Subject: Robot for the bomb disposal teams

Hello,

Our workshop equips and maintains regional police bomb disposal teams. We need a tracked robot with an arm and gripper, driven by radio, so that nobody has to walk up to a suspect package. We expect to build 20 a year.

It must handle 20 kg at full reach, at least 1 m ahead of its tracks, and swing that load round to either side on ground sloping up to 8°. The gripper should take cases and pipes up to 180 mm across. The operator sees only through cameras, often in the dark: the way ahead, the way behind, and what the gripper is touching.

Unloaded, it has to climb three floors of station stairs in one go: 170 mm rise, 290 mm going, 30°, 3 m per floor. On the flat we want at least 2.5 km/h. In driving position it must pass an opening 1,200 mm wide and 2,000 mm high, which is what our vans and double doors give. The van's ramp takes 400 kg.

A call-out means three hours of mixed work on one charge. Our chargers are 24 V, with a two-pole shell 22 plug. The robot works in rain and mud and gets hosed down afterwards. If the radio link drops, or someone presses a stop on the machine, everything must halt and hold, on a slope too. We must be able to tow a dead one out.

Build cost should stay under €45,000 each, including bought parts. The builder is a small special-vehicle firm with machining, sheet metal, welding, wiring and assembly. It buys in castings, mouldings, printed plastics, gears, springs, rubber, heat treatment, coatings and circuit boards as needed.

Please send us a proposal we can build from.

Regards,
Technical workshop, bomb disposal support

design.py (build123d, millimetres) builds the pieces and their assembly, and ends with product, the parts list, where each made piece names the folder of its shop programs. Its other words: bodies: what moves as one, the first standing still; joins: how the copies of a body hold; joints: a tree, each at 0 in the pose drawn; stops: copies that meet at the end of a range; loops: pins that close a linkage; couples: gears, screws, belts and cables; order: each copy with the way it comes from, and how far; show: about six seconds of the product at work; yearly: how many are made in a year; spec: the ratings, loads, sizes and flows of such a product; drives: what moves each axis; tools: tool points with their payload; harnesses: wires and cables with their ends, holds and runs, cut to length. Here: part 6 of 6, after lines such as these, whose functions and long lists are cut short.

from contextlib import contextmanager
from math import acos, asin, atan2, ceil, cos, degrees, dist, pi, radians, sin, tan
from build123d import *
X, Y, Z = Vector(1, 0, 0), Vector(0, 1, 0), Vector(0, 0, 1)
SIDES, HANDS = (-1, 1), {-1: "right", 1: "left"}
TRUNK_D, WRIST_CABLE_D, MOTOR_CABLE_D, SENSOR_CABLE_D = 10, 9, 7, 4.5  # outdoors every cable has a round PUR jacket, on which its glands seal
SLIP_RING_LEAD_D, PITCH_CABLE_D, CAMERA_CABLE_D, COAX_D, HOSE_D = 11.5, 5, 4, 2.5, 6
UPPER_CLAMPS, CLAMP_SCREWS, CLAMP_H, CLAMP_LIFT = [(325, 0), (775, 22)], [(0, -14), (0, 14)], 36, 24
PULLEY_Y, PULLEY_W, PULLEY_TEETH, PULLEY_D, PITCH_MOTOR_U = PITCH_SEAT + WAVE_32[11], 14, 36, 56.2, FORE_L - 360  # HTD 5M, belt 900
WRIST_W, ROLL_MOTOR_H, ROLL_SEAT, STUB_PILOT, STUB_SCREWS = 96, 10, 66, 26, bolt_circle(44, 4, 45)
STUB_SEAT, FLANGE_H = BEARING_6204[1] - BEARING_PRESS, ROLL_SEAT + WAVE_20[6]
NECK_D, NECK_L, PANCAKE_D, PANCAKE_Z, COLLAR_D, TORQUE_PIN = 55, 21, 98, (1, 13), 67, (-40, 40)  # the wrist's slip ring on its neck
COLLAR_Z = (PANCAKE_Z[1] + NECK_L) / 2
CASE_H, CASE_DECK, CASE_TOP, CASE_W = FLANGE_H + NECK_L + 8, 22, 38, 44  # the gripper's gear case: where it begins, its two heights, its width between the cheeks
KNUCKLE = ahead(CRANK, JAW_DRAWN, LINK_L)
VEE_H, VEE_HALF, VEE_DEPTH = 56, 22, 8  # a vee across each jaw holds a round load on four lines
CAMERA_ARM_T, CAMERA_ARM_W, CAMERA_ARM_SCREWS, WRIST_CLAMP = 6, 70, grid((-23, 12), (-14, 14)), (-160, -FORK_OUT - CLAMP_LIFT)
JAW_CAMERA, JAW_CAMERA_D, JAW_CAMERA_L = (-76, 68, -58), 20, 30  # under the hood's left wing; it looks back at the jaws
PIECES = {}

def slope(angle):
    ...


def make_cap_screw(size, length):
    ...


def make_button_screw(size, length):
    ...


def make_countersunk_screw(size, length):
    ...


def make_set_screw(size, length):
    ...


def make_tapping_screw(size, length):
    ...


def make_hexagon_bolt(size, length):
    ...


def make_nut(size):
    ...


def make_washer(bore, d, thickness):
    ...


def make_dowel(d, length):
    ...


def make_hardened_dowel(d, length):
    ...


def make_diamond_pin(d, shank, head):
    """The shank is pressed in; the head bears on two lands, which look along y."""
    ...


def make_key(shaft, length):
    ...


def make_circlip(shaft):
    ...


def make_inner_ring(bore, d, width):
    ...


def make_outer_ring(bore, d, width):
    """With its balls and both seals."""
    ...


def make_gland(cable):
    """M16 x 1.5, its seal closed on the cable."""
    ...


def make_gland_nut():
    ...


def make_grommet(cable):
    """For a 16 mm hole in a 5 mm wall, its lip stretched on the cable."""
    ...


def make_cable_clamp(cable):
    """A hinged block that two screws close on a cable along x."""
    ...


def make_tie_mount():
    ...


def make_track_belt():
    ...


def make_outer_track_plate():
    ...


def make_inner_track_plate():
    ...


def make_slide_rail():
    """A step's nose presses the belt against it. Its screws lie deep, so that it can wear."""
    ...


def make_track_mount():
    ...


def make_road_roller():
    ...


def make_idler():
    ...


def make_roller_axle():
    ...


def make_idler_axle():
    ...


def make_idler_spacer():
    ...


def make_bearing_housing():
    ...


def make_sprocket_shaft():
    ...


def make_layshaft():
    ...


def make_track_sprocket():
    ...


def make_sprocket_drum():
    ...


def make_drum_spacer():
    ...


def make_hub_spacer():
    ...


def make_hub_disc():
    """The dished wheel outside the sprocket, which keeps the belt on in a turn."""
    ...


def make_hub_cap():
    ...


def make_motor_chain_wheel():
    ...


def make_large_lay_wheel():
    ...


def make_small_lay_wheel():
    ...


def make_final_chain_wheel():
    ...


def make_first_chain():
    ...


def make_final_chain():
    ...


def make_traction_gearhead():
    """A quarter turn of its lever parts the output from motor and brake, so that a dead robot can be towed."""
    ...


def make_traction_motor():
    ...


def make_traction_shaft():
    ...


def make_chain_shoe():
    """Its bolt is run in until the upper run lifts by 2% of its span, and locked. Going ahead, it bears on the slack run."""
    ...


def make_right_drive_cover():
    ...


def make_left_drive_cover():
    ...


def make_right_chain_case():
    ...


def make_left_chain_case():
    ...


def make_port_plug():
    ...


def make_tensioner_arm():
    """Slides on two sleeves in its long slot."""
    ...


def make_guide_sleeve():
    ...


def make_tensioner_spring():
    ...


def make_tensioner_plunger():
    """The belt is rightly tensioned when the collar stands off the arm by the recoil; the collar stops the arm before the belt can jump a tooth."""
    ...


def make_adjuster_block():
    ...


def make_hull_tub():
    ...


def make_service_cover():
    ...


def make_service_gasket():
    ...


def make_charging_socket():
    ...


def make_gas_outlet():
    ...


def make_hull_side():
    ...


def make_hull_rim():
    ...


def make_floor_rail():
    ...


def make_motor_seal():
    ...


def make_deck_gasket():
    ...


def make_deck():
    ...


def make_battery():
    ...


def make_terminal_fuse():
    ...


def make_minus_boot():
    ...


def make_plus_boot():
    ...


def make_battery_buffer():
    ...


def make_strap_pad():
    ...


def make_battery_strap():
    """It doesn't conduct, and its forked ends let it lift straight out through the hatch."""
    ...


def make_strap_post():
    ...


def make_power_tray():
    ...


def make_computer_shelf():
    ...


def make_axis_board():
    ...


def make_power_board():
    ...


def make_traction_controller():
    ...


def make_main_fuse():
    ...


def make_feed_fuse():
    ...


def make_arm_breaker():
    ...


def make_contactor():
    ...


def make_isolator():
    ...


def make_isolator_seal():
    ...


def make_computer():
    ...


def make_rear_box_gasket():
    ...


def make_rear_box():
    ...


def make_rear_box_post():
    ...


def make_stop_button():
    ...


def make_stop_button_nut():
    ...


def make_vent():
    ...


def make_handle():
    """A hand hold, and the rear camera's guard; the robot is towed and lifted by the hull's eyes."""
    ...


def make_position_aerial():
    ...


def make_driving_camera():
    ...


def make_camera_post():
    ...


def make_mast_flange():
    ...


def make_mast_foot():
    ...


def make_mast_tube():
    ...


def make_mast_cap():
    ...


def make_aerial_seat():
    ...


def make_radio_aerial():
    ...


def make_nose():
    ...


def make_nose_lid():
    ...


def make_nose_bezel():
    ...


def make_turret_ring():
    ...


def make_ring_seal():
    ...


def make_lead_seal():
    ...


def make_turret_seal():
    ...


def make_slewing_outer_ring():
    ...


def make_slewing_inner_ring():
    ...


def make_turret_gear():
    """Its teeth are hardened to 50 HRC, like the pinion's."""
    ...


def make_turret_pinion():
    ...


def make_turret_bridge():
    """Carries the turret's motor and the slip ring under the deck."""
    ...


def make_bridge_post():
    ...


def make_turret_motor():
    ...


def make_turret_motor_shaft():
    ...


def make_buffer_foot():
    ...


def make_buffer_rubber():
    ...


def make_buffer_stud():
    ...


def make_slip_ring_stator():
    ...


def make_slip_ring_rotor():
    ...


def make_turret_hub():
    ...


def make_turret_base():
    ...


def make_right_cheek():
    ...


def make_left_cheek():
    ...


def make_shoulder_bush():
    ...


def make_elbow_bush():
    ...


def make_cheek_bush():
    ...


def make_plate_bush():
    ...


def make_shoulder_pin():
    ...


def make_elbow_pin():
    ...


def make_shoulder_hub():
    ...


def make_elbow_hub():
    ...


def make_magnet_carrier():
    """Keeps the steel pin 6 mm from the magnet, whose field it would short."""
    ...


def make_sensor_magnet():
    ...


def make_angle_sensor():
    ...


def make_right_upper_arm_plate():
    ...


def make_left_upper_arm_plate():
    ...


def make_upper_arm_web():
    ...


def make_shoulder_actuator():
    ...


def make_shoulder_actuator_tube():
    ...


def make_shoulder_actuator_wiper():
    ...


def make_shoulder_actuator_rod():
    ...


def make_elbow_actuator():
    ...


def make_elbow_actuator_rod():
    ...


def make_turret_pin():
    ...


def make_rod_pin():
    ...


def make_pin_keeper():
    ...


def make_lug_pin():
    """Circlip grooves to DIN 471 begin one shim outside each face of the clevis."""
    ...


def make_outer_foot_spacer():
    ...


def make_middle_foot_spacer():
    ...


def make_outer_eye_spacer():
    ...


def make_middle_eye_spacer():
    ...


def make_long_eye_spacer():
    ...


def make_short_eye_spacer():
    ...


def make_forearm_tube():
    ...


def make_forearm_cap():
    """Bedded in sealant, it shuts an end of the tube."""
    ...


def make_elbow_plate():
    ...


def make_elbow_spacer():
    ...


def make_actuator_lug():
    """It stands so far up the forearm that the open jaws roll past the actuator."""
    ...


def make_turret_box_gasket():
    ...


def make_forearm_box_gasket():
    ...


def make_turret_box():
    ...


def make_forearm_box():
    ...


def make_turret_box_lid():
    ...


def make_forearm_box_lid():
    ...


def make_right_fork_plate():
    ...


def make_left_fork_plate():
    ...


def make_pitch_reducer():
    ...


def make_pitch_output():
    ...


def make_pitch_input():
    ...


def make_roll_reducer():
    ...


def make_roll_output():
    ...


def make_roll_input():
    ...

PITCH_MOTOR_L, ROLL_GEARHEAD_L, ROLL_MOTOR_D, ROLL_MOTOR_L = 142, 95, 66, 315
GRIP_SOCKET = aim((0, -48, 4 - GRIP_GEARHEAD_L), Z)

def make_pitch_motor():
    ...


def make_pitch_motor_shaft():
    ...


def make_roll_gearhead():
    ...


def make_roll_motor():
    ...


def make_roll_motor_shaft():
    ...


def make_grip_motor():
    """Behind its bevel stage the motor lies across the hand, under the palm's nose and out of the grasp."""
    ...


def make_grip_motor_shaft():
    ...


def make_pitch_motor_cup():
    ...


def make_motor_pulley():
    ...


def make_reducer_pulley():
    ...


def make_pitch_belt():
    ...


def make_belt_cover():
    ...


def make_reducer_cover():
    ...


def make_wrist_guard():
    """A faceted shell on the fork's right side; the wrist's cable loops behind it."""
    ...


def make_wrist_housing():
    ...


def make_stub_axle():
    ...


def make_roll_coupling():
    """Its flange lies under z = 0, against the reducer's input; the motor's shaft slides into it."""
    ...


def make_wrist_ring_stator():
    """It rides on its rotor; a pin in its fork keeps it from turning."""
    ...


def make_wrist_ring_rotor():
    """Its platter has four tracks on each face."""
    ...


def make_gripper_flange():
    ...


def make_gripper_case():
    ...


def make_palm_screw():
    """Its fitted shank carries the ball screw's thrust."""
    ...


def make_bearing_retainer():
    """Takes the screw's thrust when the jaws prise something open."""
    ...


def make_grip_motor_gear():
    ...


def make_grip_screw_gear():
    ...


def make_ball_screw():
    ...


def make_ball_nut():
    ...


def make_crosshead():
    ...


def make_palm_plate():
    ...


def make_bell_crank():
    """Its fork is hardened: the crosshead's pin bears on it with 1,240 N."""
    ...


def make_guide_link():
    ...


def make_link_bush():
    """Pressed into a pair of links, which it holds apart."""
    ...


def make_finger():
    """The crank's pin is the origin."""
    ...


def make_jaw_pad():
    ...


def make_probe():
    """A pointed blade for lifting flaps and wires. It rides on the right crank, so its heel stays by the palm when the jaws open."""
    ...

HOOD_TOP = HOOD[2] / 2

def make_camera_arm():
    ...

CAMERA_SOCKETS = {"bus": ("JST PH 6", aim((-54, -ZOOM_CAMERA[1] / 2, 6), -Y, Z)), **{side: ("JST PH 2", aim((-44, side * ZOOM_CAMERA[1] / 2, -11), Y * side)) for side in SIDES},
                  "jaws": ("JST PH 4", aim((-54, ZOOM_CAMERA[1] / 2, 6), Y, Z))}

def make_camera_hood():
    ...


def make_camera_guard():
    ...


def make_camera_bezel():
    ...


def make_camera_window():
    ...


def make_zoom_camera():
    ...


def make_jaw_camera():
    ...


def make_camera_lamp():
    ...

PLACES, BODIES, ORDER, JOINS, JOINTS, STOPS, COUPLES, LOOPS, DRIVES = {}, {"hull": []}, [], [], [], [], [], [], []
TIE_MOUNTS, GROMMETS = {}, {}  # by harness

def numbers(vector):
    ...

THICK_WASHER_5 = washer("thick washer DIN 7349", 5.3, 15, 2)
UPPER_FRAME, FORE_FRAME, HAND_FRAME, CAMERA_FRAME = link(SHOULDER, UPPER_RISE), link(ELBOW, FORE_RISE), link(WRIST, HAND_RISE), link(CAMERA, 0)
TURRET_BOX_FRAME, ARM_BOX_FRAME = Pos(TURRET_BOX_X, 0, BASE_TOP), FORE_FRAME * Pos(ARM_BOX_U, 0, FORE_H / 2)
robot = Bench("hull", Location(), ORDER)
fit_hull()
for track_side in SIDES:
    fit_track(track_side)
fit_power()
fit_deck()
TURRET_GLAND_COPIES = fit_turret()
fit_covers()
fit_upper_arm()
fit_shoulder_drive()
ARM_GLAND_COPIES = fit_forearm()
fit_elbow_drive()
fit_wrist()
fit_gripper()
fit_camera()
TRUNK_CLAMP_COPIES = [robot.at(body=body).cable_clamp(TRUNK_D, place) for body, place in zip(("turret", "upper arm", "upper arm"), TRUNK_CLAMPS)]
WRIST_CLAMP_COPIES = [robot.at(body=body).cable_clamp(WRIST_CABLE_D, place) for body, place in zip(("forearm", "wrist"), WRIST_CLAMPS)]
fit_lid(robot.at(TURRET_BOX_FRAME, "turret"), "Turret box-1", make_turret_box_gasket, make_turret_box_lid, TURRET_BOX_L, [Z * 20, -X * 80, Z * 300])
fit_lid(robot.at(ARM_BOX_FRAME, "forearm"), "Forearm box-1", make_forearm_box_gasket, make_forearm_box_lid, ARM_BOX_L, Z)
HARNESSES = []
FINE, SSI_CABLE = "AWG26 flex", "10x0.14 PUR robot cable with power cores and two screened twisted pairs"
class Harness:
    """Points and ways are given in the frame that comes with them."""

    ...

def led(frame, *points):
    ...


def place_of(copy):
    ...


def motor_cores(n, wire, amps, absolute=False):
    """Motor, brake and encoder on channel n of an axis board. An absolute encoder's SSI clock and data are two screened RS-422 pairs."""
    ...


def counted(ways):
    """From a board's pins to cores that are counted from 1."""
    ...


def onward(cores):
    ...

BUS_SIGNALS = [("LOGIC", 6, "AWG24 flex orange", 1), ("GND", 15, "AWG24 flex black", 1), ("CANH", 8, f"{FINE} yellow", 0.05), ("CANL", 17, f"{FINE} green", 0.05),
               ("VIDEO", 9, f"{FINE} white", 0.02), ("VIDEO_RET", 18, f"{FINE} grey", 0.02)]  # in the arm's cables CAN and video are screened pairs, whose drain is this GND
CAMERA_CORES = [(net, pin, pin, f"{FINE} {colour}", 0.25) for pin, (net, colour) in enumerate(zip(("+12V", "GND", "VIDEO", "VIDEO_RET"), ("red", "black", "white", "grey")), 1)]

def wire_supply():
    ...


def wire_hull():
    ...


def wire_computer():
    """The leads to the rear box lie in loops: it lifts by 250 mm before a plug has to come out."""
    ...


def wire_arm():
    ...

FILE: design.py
def wire_wrist():
    h = Harness("Pitch motor", ARM_WIRED)
    h.plug("axis", "Axis board-4", "J3", fitted_in_place=True)
    h.end("motor", "Pitch motor-1", "lead", (PITCH_MOTOR_U - 20.5, -25, 0), -X, FORE_FRAME, Y, pitch=1)
    h.grommet()
    h.strip("strip", GROMMETS["Pitch motor"], (0, 0, 5), Z, place_of(GROMMETS["Pitch motor"]))
    h.run("axis", 120, *led(ARM_BOX_FRAME, (15, 20, 54)), "strip")
    h.run("strip", 5, "grommet", 132, *led(ARM_BOX_FRAME, (20, -15, -42)), "motor")
    cores = motor_cores(3, "AWG22 flex", 2.8, True)
    h.connect("axis", "strip", cores)
    h.cable(SSI_CABLE, PITCH_CABLE_D, "strip", "motor", onward(cores))
    h = Harness("Wrist", ARM_WIRED)
    for name, ref in (("grip drive", "J1"), ("roll drive", "J2"), ("bus", "J5")):
        h.plug(name, "Axis board-4", ref, fitted_in_place=True)
    h.end("ring", "Wrist ring stator-1", "lead", (FLANGE_H + sum(PANCAKE_Z) / 2, 0, PANCAKE_D / 2), slope(110), HAND_FRAME, Y, pitch=1)
    h.end("roll motor", "Roll motor-1", "lead", (ROLL_MOTOR_H - ROLL_GEARHEAD_L, 0, 26), slope(25), HAND_FRAME, Y, pitch=1)
    h.socket("camera", "Zoom camera-1", CAMERA_FRAME, *CAMERA_SOCKETS["bus"])
    h.ends["camera"].update(fitted_in_place=True, after="Zoom camera-1")
    h.strip("fork", WRIST_CLAMP_COPIES[1], (WRIST_CLAMP[0] + 15, WRIST_CLAMP[1], HOOD_TOP - CLAMP_LIFT), X, CAMERA_FRAME)  # an adhesive-lined boot seals the jacket to its three legs
    for k, copy in enumerate(WRIST_CLAMP_COPIES, 1):
        h.clamp(f"clamp {k}", copy)
    h.run("grip drive", 100, "gland strip")
    h.run("roll drive", 115, "gland strip")
    h.run("bus", 95, *led(ARM_BOX_FRAME, (95, -24, 60), (90, -46, 62)), "gland strip", cover="twisted")
    h.run(*h.gland("gland", ARM_GLAND_COPIES["wrist"]), 205, "clamp 1", 305, *led(FORE_FRAME, (720, -88, -16), (800, -88, 14)), "clamp 2", 15, "fork")
    h.grommet()
    h.strip("hood", GROMMETS["Wrist"], (0, 0, -8), Z, place_of(GROMMETS["Wrist"]))
    h.run("fork", 83, "grommet", 8, "hood")
    h.run("hood", 75, *led(CAMERA_FRAME, (-50, -65, 6)), "camera", cover="twisted")
    h.run("fork", 189, *led(CAMERA_FRAME, (-114, -64, 16), (-135, -38, 12), (-190, -8, 6)), "ring", cover="shrink")
    h.run("fork", 308, *led(CAMERA_FRAME, (-114, -66, 28), (-135, -50, 30)), *led(HAND_FRAME, (40, -46, 72), (-30, -28, 69), (-55, -5, 45)), "roll motor")
    ways = [*(("grip drive", "ring", core) for core in motor_cores(1, "AWG22 flex", 1.5)), *(("roll drive", "roll motor", core) for core in motor_cores(2, "AWG22 flex", 2.5, True)),
            *(("bus", "camera", core) for core in counted(BUS_SIGNALS))]
    legs = {"ring": [], "roll motor": [], "camera": []}
    for k, (start, end, (net, a, b, *rest)) in enumerate(ways, 1):
        h.connect(start, "gland strip", [(net, a, k, *rest)])
        legs[end].append((net, k, b, *rest))
    h.connect("fork", "ring", legs["ring"])
    h.cable(SSI_CABLE, PITCH_CABLE_D, "fork", "roll motor", legs["roll motor"])
    h.cable("6x0.14 PUR robot cable with two screened twisted pairs", PITCH_CABLE_D, "fork", "hood", legs["camera"])
    h.connect("hood", "camera", onward(legs["camera"]))
    h.cable("24x0.14 screened PUR robot cable with four screened twisted pairs", WRIST_CABLE_D, "gland strip", "fork", [(core[0], k, k, *core[3:]) for k, (_, _, core) in enumerate(ways, 1)])
    h = Harness("Grip motor", ARM_WIRED)
    h.end("ring", "Wrist ring rotor-1", "lead", (FLANGE_H + COLLAR_Z, COLLAR_D / 2, 0), Y, HAND_FRAME, Z, pitch=1)
    h.socket("motor", "Grip motor-1", place_of("Grip motor-1"), "M12 8", GRIP_SOCKET)
    h.run("ring", 100, *led(HAND_FRAME, (CASE_H - 14, 62, -12), (CASE_H - 10, 58, -42)), "motor")
    h.cable("8x0.14 PUR robot cable with power cores", PITCH_CABLE_D, "ring", "motor", onward(motor_cores(1, "AWG22 flex", 1.5)))
    for k, side in enumerate(SIDES, 1):
        h = Harness(f"{HANDS[side]} lamp".capitalize(), f"Camera lamp-{k}")
        h.end("lamp", f"Camera lamp-{k}", "lead", (0, -10, 0), -Z, place_of(f"Camera lamp-{k}"), pitch=1.5)
        h.socket("camera", "Zoom camera-1", CAMERA_FRAME, *CAMERA_SOCKETS[side])
        h.run("lamp", 75, "camera", cover="twisted")
        h.connect("lamp", "camera", [("LAMP+", 1, 1, f"{FINE} red", 0.15), ("LAMP-", 2, 2, f"{FINE} black", 0.15)])
    h = Harness("Jaw camera", "Jaw camera-1")
    h.end("eye", "Jaw camera-1", "lead", (0, 0, -JAW_CAMERA_L), -Z, place_of("Jaw camera-1"), pitch=1)
    h.socket("camera", "Zoom camera-1", CAMERA_FRAME, *CAMERA_SOCKETS["jaws"])
    h.run("eye", 95, *led(CAMERA_FRAME, (-43, 80, -12), (-50, 62, 6)), "camera", cover="twisted")
    h.connect("eye", "camera", CAMERA_CORES)


HULL_WIRED, ARM_WIRED = "Axis board-1", WRIST_CLAMP_COPIES[-1]
wire_supply()
wire_hull()
wire_computer()
wire_arm()
wire_wrist()


def copies(label, piece):
    return [place * piece for place in PLACES[label]]


if __name__ == "__main__":
    assembly = Compound(children=[
        *copies("Hull tub", make_hull_tub()),  # Hull tub
        *copies("Floor rail", make_floor_rail()),  # Floor rail
        *copies("Hull side", make_hull_side()),  # Hull side
        *copies("Hull rim", make_hull_rim()),  # Hull rim
        *copies("Motor seal", make_motor_seal()),  # Motor seal
        *copies("Power tray", make_power_tray()),  # Power tray
        *copies("Charging socket", make_charging_socket()),  # Charging socket
        *copies("Gas outlet", make_gas_outlet()),  # Gas outlet
        *copies("Gland nut", make_gland_nut()),  # Gland nut
        *copies("Service gasket", make_service_gasket()),  # Service gasket
        *copies("Service cover", make_service_cover()),  # Service cover
        *copies("Tie mount", make_tie_mount()),  # Tie mount
        *copies("Track mount", make_track_mount()),  # Track mount
        *copies("Inner track plate", make_inner_track_plate()),  # Inner track plate
        *copies("Bearing housing", make_bearing_housing()),  # Bearing housing
        *copies("Sprocket shaft", make_sprocket_shaft()),  # Sprocket shaft
        *copies("Track sprocket", make_track_sprocket()),  # Track sprocket
        *copies("Sprocket drum", make_sprocket_drum()),  # Sprocket drum
        *copies("Drum spacer", make_drum_spacer()),  # Drum spacer
        *copies("Road roller", make_road_roller()),  # Road roller
        *copies("Roller axle", make_roller_axle()),  # Roller axle
        *copies("Layshaft", make_layshaft()),  # Layshaft
        *copies("Outer track plate", make_outer_track_plate()),  # Outer track plate
        *copies("Traction gearhead", make_traction_gearhead()),  # Traction gearhead
        *copies("Traction motor", make_traction_motor()),  # Traction motor
        *copies("Traction shaft", make_traction_shaft()),  # Traction shaft
        *copies("Hub spacer", make_hub_spacer()),  # Hub spacer
        *copies("Final chain wheel", make_final_chain_wheel()),  # Final chain wheel
        *copies("Small lay wheel", make_small_lay_wheel()),  # Small lay wheel
        *copies("Large lay wheel", make_large_lay_wheel()),  # Large lay wheel
        *copies("Motor chain wheel", make_motor_chain_wheel()),  # Motor chain wheel
        *copies("Final chain", make_final_chain()),  # Final chain
        *copies("First chain", make_first_chain()),  # First chain
        *copies("Right drive cover", make_right_drive_cover()),  # Right drive cover
        *copies("Chain shoe", make_chain_shoe()),  # Chain shoe
        *copies("Right chain case", make_right_chain_case()),  # Right chain case
        *copies("Port plug", make_port_plug()),  # Port plug
        *copies("Slide rail", make_slide_rail()),  # Slide rail
        *copies("Idler", make_idler()),  # Idler
        *copies("Idler axle", make_idler_axle()),  # Idler axle
        *copies("Idler spacer", make_idler_spacer()),  # Idler spacer
        *copies("Tensioner arm", make_tensioner_arm()),  # Tensioner arm
        *copies("Guide sleeve", make_guide_sleeve()),  # Guide sleeve
        *copies("Tensioner spring", make_tensioner_spring()),  # Tensioner spring
        *copies("Tensioner plunger", make_tensioner_plunger()),  # Tensioner plunger
        *copies("Adjuster block", make_adjuster_block()),  # Adjuster block
        *copies("Track belt", make_track_belt()),  # Track belt
        *copies("Hub disc", make_hub_disc()),  # Hub disc
        *copies("Hub cap", make_hub_cap()),  # Hub cap
        *copies("Left drive cover", make_left_drive_cover()),  # Left drive cover
        *copies("Left chain case", make_left_chain_case()),  # Left chain case
        *copies("Battery buffer", make_battery_buffer()),  # Battery buffer
        *copies("Battery", make_battery()),  # Battery
        *copies("Terminal fuse", make_terminal_fuse()),  # Terminal fuse
        *copies("Traction controller", make_traction_controller()),  # Traction controller
        *copies("Contactor", make_contactor()),  # Contactor
        *copies("Arm breaker", make_arm_breaker()),  # Arm breaker
        *copies("Feed fuse", make_feed_fuse()),  # Feed fuse
        *copies("Power board", make_power_board()),  # Power board
        *copies("Axis board", make_axis_board()),  # Axis board
        *copies("Minus boot", make_minus_boot()),  # Minus boot
        *copies("Plus boot", make_plus_boot()),  # Plus boot
        *copies("Strap post", make_strap_post()),  # Strap post
        *copies("Strap pad", make_strap_pad()),  # Strap pad
        *copies("Battery strap", make_battery_strap()),  # Battery strap
        *copies("Deck gasket", make_deck_gasket()),  # Deck gasket
        *copies("Deck", make_deck()),  # Deck
        *copies("Isolator", make_isolator()),  # Isolator
        *copies("Isolator seal", make_isolator_seal()),  # Isolator seal
        *copies("Ring seal", make_ring_seal()),  # Ring seal
        *copies("Turret ring", make_turret_ring()),  # Turret ring
        *copies("Slewing outer ring", make_slewing_outer_ring()),  # Slewing outer ring
        *copies("Slewing inner ring", make_slewing_inner_ring()),  # Slewing inner ring
        *copies("Turret gear", make_turret_gear()),  # Turret gear
        *copies("Bridge post", make_bridge_post()),  # Bridge post
        *copies("Turret bridge", make_turret_bridge()),  # Turret bridge
        *copies("Turret motor", make_turret_motor()),  # Turret motor
        *copies("Turret motor shaft", make_turret_motor_shaft()),  # Turret motor shaft
        *copies("Turret pinion", make_turret_pinion()),  # Turret pinion
        *copies("Slip ring stator", make_slip_ring_stator()),  # Slip ring stator
        *copies("Slip ring rotor", make_slip_ring_rotor()),  # Slip ring rotor
        *copies("Buffer foot", make_buffer_foot()),  # Buffer foot
        *copies("Buffer rubber", make_buffer_rubber()),  # Buffer rubber
        *copies("Buffer stud", make_buffer_stud()),  # Buffer stud
        *copies("Turret seal", make_turret_seal()),  # Turret seal
        *copies("Turret hub", make_turret_hub()),  # Turret hub
        *copies("Turret base", make_turret_base()),  # Turret base
        *copies("Right cheek", make_right_cheek()),  # Right cheek
        *copies("Shoulder bush", make_shoulder_bush()),  # Shoulder bush
        *copies("Cheek bush", make_cheek_bush()),  # Cheek bush
        *copies("Left cheek", make_left_cheek()),  # Left cheek
        *copies("Lead seal", make_lead_seal()),  # Lead seal
        *copies("Turret box", make_turret_box()),  # Turret box
        *copies("Computer shelf", make_computer_shelf()),  # Computer shelf
        *copies("Main fuse", make_main_fuse()),  # Main fuse
        *copies("Computer", make_computer()),  # Computer
        *copies("Rear box gasket", make_rear_box_gasket()),  # Rear box gasket
        *copies("Rear box post", make_rear_box_post()),  # Rear box post
        *copies("Rear box", make_rear_box()),  # Rear box
        *copies("Stop button", make_stop_button()),  # Stop button
        *copies("Stop button nut", make_stop_button_nut()),  # Stop button nut
        *copies("Vent", make_vent()),  # Vent
        *copies("Position aerial", make_position_aerial()),  # Position aerial
        *copies("Camera post", make_camera_post()),  # Camera post
        *copies("Driving camera", make_driving_camera()),  # Driving camera
        *copies("Handle", make_handle()),  # Handle
        *copies("Mast flange", make_mast_flange()),  # Mast flange
        *copies("Mast foot", make_mast_foot()),  # Mast foot
        *copies("Aerial seat", make_aerial_seat()),  # Aerial seat
        *copies("Radio aerial", make_radio_aerial()),  # Radio aerial
        *copies("Mast tube", make_mast_tube()),  # Mast tube
        *copies("Mast cap", make_mast_cap()),  # Mast cap
        *copies("Nose", make_nose()),  # Nose
        *copies("Nose bezel", make_nose_bezel()),  # Nose bezel
        *copies("Nose lid", make_nose_lid()),  # Nose lid
        *copies("Right upper arm plate", make_right_upper_arm_plate()),  # Right upper arm plate
        *copies("Elbow bush", make_elbow_bush()),  # Elbow bush
        *copies("Plate bush", make_plate_bush()),  # Plate bush
        *copies("Shoulder hub", make_shoulder_hub()),  # Shoulder hub
        *copies("Upper arm web", make_upper_arm_web()),  # Upper arm web
        *copies("Left upper arm plate", make_left_upper_arm_plate()),  # Left upper arm plate
        *copies("Shoulder pin", make_shoulder_pin()),  # Shoulder pin
        *copies("Magnet carrier", make_magnet_carrier()),  # Magnet carrier
        *copies("Sensor magnet", make_sensor_magnet()),  # Sensor magnet
        *copies("Angle sensor", make_angle_sensor()),  # Angle sensor
        *copies("Shoulder actuator", make_shoulder_actuator()),  # Shoulder actuator
        *copies("Shoulder actuator tube", make_shoulder_actuator_tube()),  # Shoulder actuator tube
        *copies("Shoulder actuator wiper", make_shoulder_actuator_wiper()),  # Shoulder actuator wiper
        *copies("Shoulder actuator rod", make_shoulder_actuator_rod()),  # Shoulder actuator rod
        *copies("Middle foot spacer", make_middle_foot_spacer()),  # Middle foot spacer
        *copies("Outer foot spacer", make_outer_foot_spacer()),  # Outer foot spacer
        *copies("Turret pin", make_turret_pin()),  # Turret pin
        *copies("Pin keeper", make_pin_keeper()),  # Pin keeper
        *copies("Middle eye spacer", make_middle_eye_spacer()),  # Middle eye spacer
        *copies("Outer eye spacer", make_outer_eye_spacer()),  # Outer eye spacer
        *copies("Rod pin", make_rod_pin()),  # Rod pin
        *copies("Forearm tube", make_forearm_tube()),  # Forearm tube
        *copies("Forearm cap", make_forearm_cap()),  # Forearm cap
        *copies("Elbow plate", make_elbow_plate()),  # Elbow plate
        *copies("Elbow hub", make_elbow_hub()),  # Elbow hub
        *copies("Elbow spacer", make_elbow_spacer()),  # Elbow spacer
        *copies("Elbow pin", make_elbow_pin()),  # Elbow pin
        *copies("Forearm box", make_forearm_box()),  # Forearm box
        *copies("Elbow actuator", make_elbow_actuator()),  # Elbow actuator
        *copies("Elbow actuator rod", make_elbow_actuator_rod()),  # Elbow actuator rod
        *copies("Long eye spacer", make_long_eye_spacer()),  # Long eye spacer
        *copies("Short eye spacer", make_short_eye_spacer()),  # Short eye spacer
        *copies("Left fork plate", make_left_fork_plate()),  # Left fork plate
        *copies("Actuator lug", make_actuator_lug()),  # Actuator lug
        *copies("Lug pin", make_lug_pin()),  # Lug pin
        *copies("Pitch reducer", make_pitch_reducer()),  # Pitch reducer
        *copies("Pitch output", make_pitch_output()),  # Pitch output
        *copies("Pitch input", make_pitch_input()),  # Pitch input
        *copies("Reducer pulley", make_reducer_pulley()),  # Reducer pulley
        *copies("Pitch motor cup", make_pitch_motor_cup()),  # Pitch motor cup
        *copies("Pitch motor", make_pitch_motor()),  # Pitch motor
        *copies("Pitch motor shaft", make_pitch_motor_shaft()),  # Pitch motor shaft
        *copies("Motor pulley", make_motor_pulley()),  # Motor pulley
        *copies("Pitch belt", make_pitch_belt()),  # Pitch belt
        *copies("Belt cover", make_belt_cover()),  # Belt cover
        *copies("Reducer cover", make_reducer_cover()),  # Reducer cover
        *copies("Wrist housing", make_wrist_housing()),  # Wrist housing
        *copies("Roll motor", make_roll_motor()),  # Roll motor
        *copies("Roll gearhead", make_roll_gearhead()),  # Roll gearhead
        *copies("Roll motor shaft", make_roll_motor_shaft()),  # Roll motor shaft
        *copies("Roll reducer", make_roll_reducer()),  # Roll reducer
        *copies("Roll output", make_roll_output()),  # Roll output
        *copies("Roll input", make_roll_input()),  # Roll input
        *copies("Roll coupling", make_roll_coupling()),  # Roll coupling
        *copies("Gripper flange", make_gripper_flange()),  # Gripper flange
        *copies("Wrist ring rotor", make_wrist_ring_rotor()),  # Wrist ring rotor
        *copies("Wrist ring stator", make_wrist_ring_stator()),  # Wrist ring stator
        *copies("Right fork plate", make_right_fork_plate()),  # Right fork plate
        *copies("Stub axle", make_stub_axle()),  # Stub axle
        *copies("Wrist guard", make_wrist_guard()),  # Wrist guard
        *copies("Gripper case", make_gripper_case()),  # Gripper case
        *copies("Bearing retainer", make_bearing_retainer()),  # Bearing retainer
        *copies("Ball screw", make_ball_screw()),  # Ball screw
        *copies("Ball nut", make_ball_nut()),  # Ball nut
        *copies("Crosshead", make_crosshead()),  # Crosshead
        *copies("Grip screw gear", make_grip_screw_gear()),  # Grip screw gear
        *copies("Grip motor", make_grip_motor()),  # Grip motor
        *copies("Grip motor shaft", make_grip_motor_shaft()),  # Grip motor shaft
        *copies("Grip motor gear", make_grip_motor_gear()),  # Grip motor gear
        *copies("Finger", make_finger()),  # Finger
        *copies("Jaw pad", make_jaw_pad()),  # Jaw pad
        *copies("Bell crank", make_bell_crank()),  # Bell crank
        *copies("Link bush", make_link_bush()),  # Link bush
        *copies("Guide link", make_guide_link()),  # Guide link
        *copies("Palm plate", make_palm_plate()),  # Palm plate
        *copies("Palm screw", make_palm_screw()),  # Palm screw
        *copies("Probe", make_probe()),  # Probe
        *copies("Camera arm", make_camera_arm()),  # Camera arm
        *copies("Camera hood", make_camera_hood()),  # Camera hood
        *copies("Zoom camera", make_zoom_camera()),  # Zoom camera
        *copies("Jaw camera", make_jaw_camera()),  # Jaw camera
        *copies("Camera lamp", make_camera_lamp()),  # Camera lamp
        *copies("Camera window", make_camera_window()),  # Camera window
        *copies("Camera bezel", make_camera_bezel()),  # Camera bezel
        *copies("Camera guard", make_camera_guard()),  # Camera guard
        *copies("Turret box gasket", make_turret_box_gasket()),  # Turret box gasket
        *copies("Turret box lid", make_turret_box_lid()),  # Turret box lid
        *copies("Forearm box gasket", make_forearm_box_gasket()),  # Forearm box gasket
        *copies("Forearm box lid", make_forearm_box_lid()),  # Forearm box lid
        *copies("Button screw M10x20", make_button_screw(10, 20)),  # Button screw M10x20
        *copies("Button screw M10x25", make_button_screw(10, 25)),  # Button screw M10x25
        *copies("Button screw M10x45", make_button_screw(10, 45)),  # Button screw M10x45
        *copies("Button screw M4x12", make_button_screw(4, 12)),  # Button screw M4x12
        *copies("Button screw M4x20", make_button_screw(4, 20)),  # Button screw M4x20
        *copies("Button screw M4x8", make_button_screw(4, 8)),  # Button screw M4x8
        *copies("Button screw M5x12", make_button_screw(5, 12)),  # Button screw M5x12
        *copies("Button screw M5x16", make_button_screw(5, 16)),  # Button screw M5x16
        *copies("Button screw M5x20", make_button_screw(5, 20)),  # Button screw M5x20
        *copies("Button screw M6x12", make_button_screw(6, 12)),  # Button screw M6x12
        *copies("Button screw M6x16", make_button_screw(6, 16)),  # Button screw M6x16
        *copies("Button screw M6x20", make_button_screw(6, 20)),  # Button screw M6x20
        *copies("Button screw M8x20", make_button_screw(8, 20)),  # Button screw M8x20
        *copies("Button screw M8x25", make_button_screw(8, 25)),  # Button screw M8x25
        *copies("Button screw M8x30", make_button_screw(8, 30)),  # Button screw M8x30
        *copies("Cable clamp 10", make_cable_clamp(10)),  # Cable clamp 10
        *copies("Cable clamp 9", make_cable_clamp(9)),  # Cable clamp 9
        *copies("Cap screw M10x25", make_cap_screw(10, 25)),  # Cap screw M10x25
        *copies("Cap screw M10x40", make_cap_screw(10, 40)),  # Cap screw M10x40
        *copies("Cap screw M10x80", make_cap_screw(10, 80)),  # Cap screw M10x80
        *copies("Cap screw M12x30", make_cap_screw(12, 30)),  # Cap screw M12x30
        *copies("Cap screw M3x10", make_cap_screw(3, 10)),  # Cap screw M3x10
        *copies("Cap screw M3x14", make_cap_screw(3, 14)),  # Cap screw M3x14
        *copies("Cap screw M3x8", make_cap_screw(3, 8)),  # Cap screw M3x8
        *copies("Cap screw M4x10", make_cap_screw(4, 10)),  # Cap screw M4x10
        *copies("Cap screw M4x12", make_cap_screw(4, 12)),  # Cap screw M4x12
        *copies("Cap screw M4x14", make_cap_screw(4, 14)),  # Cap screw M4x14
        *copies("Cap screw M4x16", make_cap_screw(4, 16)),  # Cap screw M4x16
        *copies("Cap screw M4x18", make_cap_screw(4, 18)),  # Cap screw M4x18
        *copies("Cap screw M4x20", make_cap_screw(4, 20)),  # Cap screw M4x20
        *copies("Cap screw M4x25", make_cap_screw(4, 25)),  # Cap screw M4x25
        *copies("Cap screw M4x30", make_cap_screw(4, 30)),  # Cap screw M4x30
        *copies("Cap screw M4x8", make_cap_screw(4, 8)),  # Cap screw M4x8
        *copies("Cap screw M5x12", make_cap_screw(5, 12)),  # Cap screw M5x12
        *copies("Cap screw M5x16", make_cap_screw(5, 16)),  # Cap screw M5x16
        *copies("Cap screw M5x20", make_cap_screw(5, 20)),  # Cap screw M5x20
        *copies("Cap screw M5x30", make_cap_screw(5, 30)),  # Cap screw M5x30
        *copies("Cap screw M5x45", make_cap_screw(5, 45)),  # Cap screw M5x45
        *copies("Cap screw M5x60", make_cap_screw(5, 60)),  # Cap screw M5x60
        *copies("Cap screw M6x18", make_cap_screw(6, 18)),  # Cap screw M6x18
        *copies("Cap screw M6x20", make_cap_screw(6, 20)),  # Cap screw M6x20
        *copies("Cap screw M6x25", make_cap_screw(6, 25)),  # Cap screw M6x25
        *copies("Cap screw M6x50", make_cap_screw(6, 50)),  # Cap screw M6x50
        *copies("Cap screw M6x70", make_cap_screw(6, 70)),  # Cap screw M6x70
        *copies("Cap screw M8x20", make_cap_screw(8, 20)),  # Cap screw M8x20
        *copies("Cap screw M8x200", make_cap_screw(8, 200)),  # Cap screw M8x200
        *copies("Cap screw M8x25", make_cap_screw(8, 25)),  # Cap screw M8x25
        *copies("Cap screw M8x30", make_cap_screw(8, 30)),  # Cap screw M8x30
        *copies("Cap screw M8x40", make_cap_screw(8, 40)),  # Cap screw M8x40
        *copies("Cap screw M8x50", make_cap_screw(8, 50)),  # Cap screw M8x50
        *copies("Cap screw M8x85", make_cap_screw(8, 85)),  # Cap screw M8x85
        *copies("Cap screw M8x95", make_cap_screw(8, 95)),  # Cap screw M8x95
        *copies("Circlip 20", make_circlip(20)),  # Circlip 20
        *copies("Circlip 25", make_circlip(25)),  # Circlip 25
        *copies("Countersunk screw M4x10", make_countersunk_screw(4, 10)),  # Countersunk screw M4x10
        *copies("Countersunk screw M5x10", make_countersunk_screw(5, 10)),  # Countersunk screw M5x10
        *copies("Countersunk screw M5x20", make_countersunk_screw(5, 20)),  # Countersunk screw M5x20
        *copies("Countersunk screw M6x25", make_countersunk_screw(6, 25)),  # Countersunk screw M6x25
        *copies("Countersunk screw M8x20", make_countersunk_screw(8, 20)),  # Countersunk screw M8x20
        *copies("Countersunk screw M8x30", make_countersunk_screw(8, 30)),  # Countersunk screw M8x30
        *copies("Diamond pin 6x18", make_diamond_pin(6, 8, 10)),  # Diamond pin 6x18
        *copies("Diamond pin 6x24", make_diamond_pin(6, 12, 12)),  # Diamond pin 6x24
        *copies("Dowel 4x16", make_dowel(4, 16)),  # Dowel 4x16
        *copies("Dowel 4x35", make_dowel(4, 35)),  # Dowel 4x35
        *copies("Dowel 6x18", make_dowel(6, 18)),  # Dowel 6x18
        *copies("Dowel 6x24", make_dowel(6, 24)),  # Dowel 6x24
        *copies("Dowel 8x45", make_dowel(8, 45)),  # Dowel 8x45
        *copies("Dowel 8x60", make_dowel(8, 60)),  # Dowel 8x60
        *copies("Gland 10", make_gland(10)),  # Gland 10
        *copies("Gland 4.5", make_gland(4.5)),  # Gland 4.5
        *copies("Gland 7", make_gland(7)),  # Gland 7
        *copies("Gland 9", make_gland(9)),  # Gland 9
        *copies("Grommet 2.5", make_grommet(2.5)),  # Grommet 2.5
        *copies("Grommet 4", make_grommet(4)),  # Grommet 4
        *copies("Grommet 5", make_grommet(5)),  # Grommet 5
        *copies("Hardened dowel 8x40", make_hardened_dowel(8, 40)),  # Hardened dowel 8x40
        *copies("Hexagon bolt M10x55", make_hexagon_bolt(10, 55)),  # Hexagon bolt M10x55
        *copies("Hexagon bolt M10x70", make_hexagon_bolt(10, 70)),  # Hexagon bolt M10x70
        *copies("Hexagon bolt M12x120", make_hexagon_bolt(12, 120)),  # Hexagon bolt M12x120
        *copies("Inner ring 10x30x14", make_inner_ring(10, 30, 14)),  # Inner ring 10x30x14
        *copies("Inner ring 20x47x14", make_inner_ring(20, 47, 14)),  # Inner ring 20x47x14
        *copies("Inner ring 30x62x16", make_inner_ring(30, 62, 16)),  # Inner ring 30x62x16
        *copies("Key 20x32", make_key(20, 32)),  # Key 20x32
        *copies("Key 25x36", make_key(25, 36)),  # Key 25x36
        *copies("Key 30x20", make_key(30, 20)),  # Key 30x20
        *copies("Key 30x32", make_key(30, 32)),  # Key 30x32
        *copies("Key 30x70", make_key(30, 70)),  # Key 30x70
        *copies("Nut M10", make_nut(10)),  # Nut M10
        *copies("Nut M12", make_nut(12)),  # Nut M12
        *copies("Nut M6", make_nut(6)),  # Nut M6
        *copies("Nut M8", make_nut(8)),  # Nut M8
        *copies("Outer ring 10x30x14", make_outer_ring(10, 30, 14)),  # Outer ring 10x30x14
        *copies("Outer ring 20x47x14", make_outer_ring(20, 47, 14)),  # Outer ring 20x47x14
        *copies("Outer ring 30x62x16", make_outer_ring(30, 62, 16)),  # Outer ring 30x62x16
        *copies("Set screw M4x6", make_set_screw(4, 6)),  # Set screw M4x6
        *copies("Tapping screw 2.9x13", make_tapping_screw(2.9, 13)),  # Tapping screw 2.9x13
        *copies("Tapping screw 2.9x9.5", make_tapping_screw(2.9, 9.5)),  # Tapping screw 2.9x9.5
        *copies("Tapping screw 4.2x13", make_tapping_screw(4.2, 13)),  # Tapping screw 4.2x13
        *copies("Tapping screw 4.2x16", make_tapping_screw(4.2, 16)),  # Tapping screw 4.2x16
        *copies("Washer 10.5x25x4", make_washer(10.5, 25, 4)),  # Washer 10.5x25x4
        *copies("Washer 11x34x3", make_washer(11, 34, 3)),  # Washer 11x34x3
        *copies("Washer 11x40x3", make_washer(11, 40, 3)),  # Washer 11x40x3
        *copies("Washer 20x26x7", make_washer(20, 26, 7)),  # Washer 20x26x7
        *copies("Washer 20x28x1", make_washer(20, 28, 1)),  # Washer 20x28x1
        *copies("Washer 3.2x6x8", make_washer(3.2, 6, 8)),  # Washer 3.2x6x8
        *copies("Washer 30x42x1", make_washer(30, 42, 1)),  # Washer 30x42x1
        *copies("Washer 35x45x1", make_washer(35, 45, 1)),  # Washer 35x45x1
        *copies("Washer 4.3x10x10", make_washer(4.3, 10, 10)),  # Washer 4.3x10x10
        *copies("Washer 4.3x9x0.8", make_washer(4.3, 9, 0.8)),  # Washer 4.3x9x0.8
        *copies("Washer 5.3x10x1", make_washer(5.3, 10, 1)),  # Washer 5.3x10x1
        *copies("Washer 5.3x15x2", make_washer(5.3, 15, 2)),  # Washer 5.3x15x2
        *copies("Washer 6.4x12x1.6", make_washer(6.4, 12, 1.6)),  # Washer 6.4x12x1.6
        *copies("Washer 6.6x26x2", make_washer(6.6, 26, 2)),  # Washer 6.6x26x2
        *copies("Washer 8.4x16x1.6", make_washer(8.4, 16, 1.6)),  # Washer 8.4x16x1.6
    ])

product = {
    "name": "Tracked EOD robot with arm",
    "yearly": 20,
    "pieces": PIECES,
    "bodies": BODIES,
    "joins": JOINS,
    "joints": JOINTS,
    "stops": STOPS,
    "loops": LOOPS,
    "couples": COUPLES,
    "drives": DRIVES,
    # The tracks bear from x = -386 to 390. With the payload at full reach the centre of mass stays between -329 and 239, at z = 343:
    # it stands on 9 degrees at any turret angle. Over the tail the controller keeps the grip within 1,200 mm of the shoulder, which makes that 16.
    # On stairs the arm is stretched out uphill (x = 141, z = 291 without a load),
    # so that at 33 degrees the weight falls a whole step ahead of the sprockets; folded, it must not climb them.
    "tools": [{"on": "Gripper case-1", "at": numbers((HAND_FRAME * Pos(KNUCKLE[0] + VEE_H, 0)).position), "payload_kg": 20}],
    "harnesses": HARNESSES,
    "order": ORDER,
    "spec": {"grams": 300000, "volts": 24, "watts": 450, "run_hours": 3},  # the mass is an estimate; watts are the mean of mixed work
    "show": [
        {"move": {"right track": 360, "left track": 360, "elbow": 60, "wrist pitch": 25}, "seconds": 1},
        {"move": {"shoulder": -50, "elbow": 70, "wrist pitch": 10, "jaws": 29}, "seconds": 1},
        {"move": {"jaws": 6}, "seconds": 0.5},
        {"move": {"shoulder": -15, "elbow": 60, "turret": 55, "wrist roll": 90}, "seconds": 1},
        {"move": {"shoulder": 0, "elbow": 0, "turret": 0, "wrist pitch": 0, "wrist roll": 0, "jaws": 0}, "seconds": 1},
    ],
}
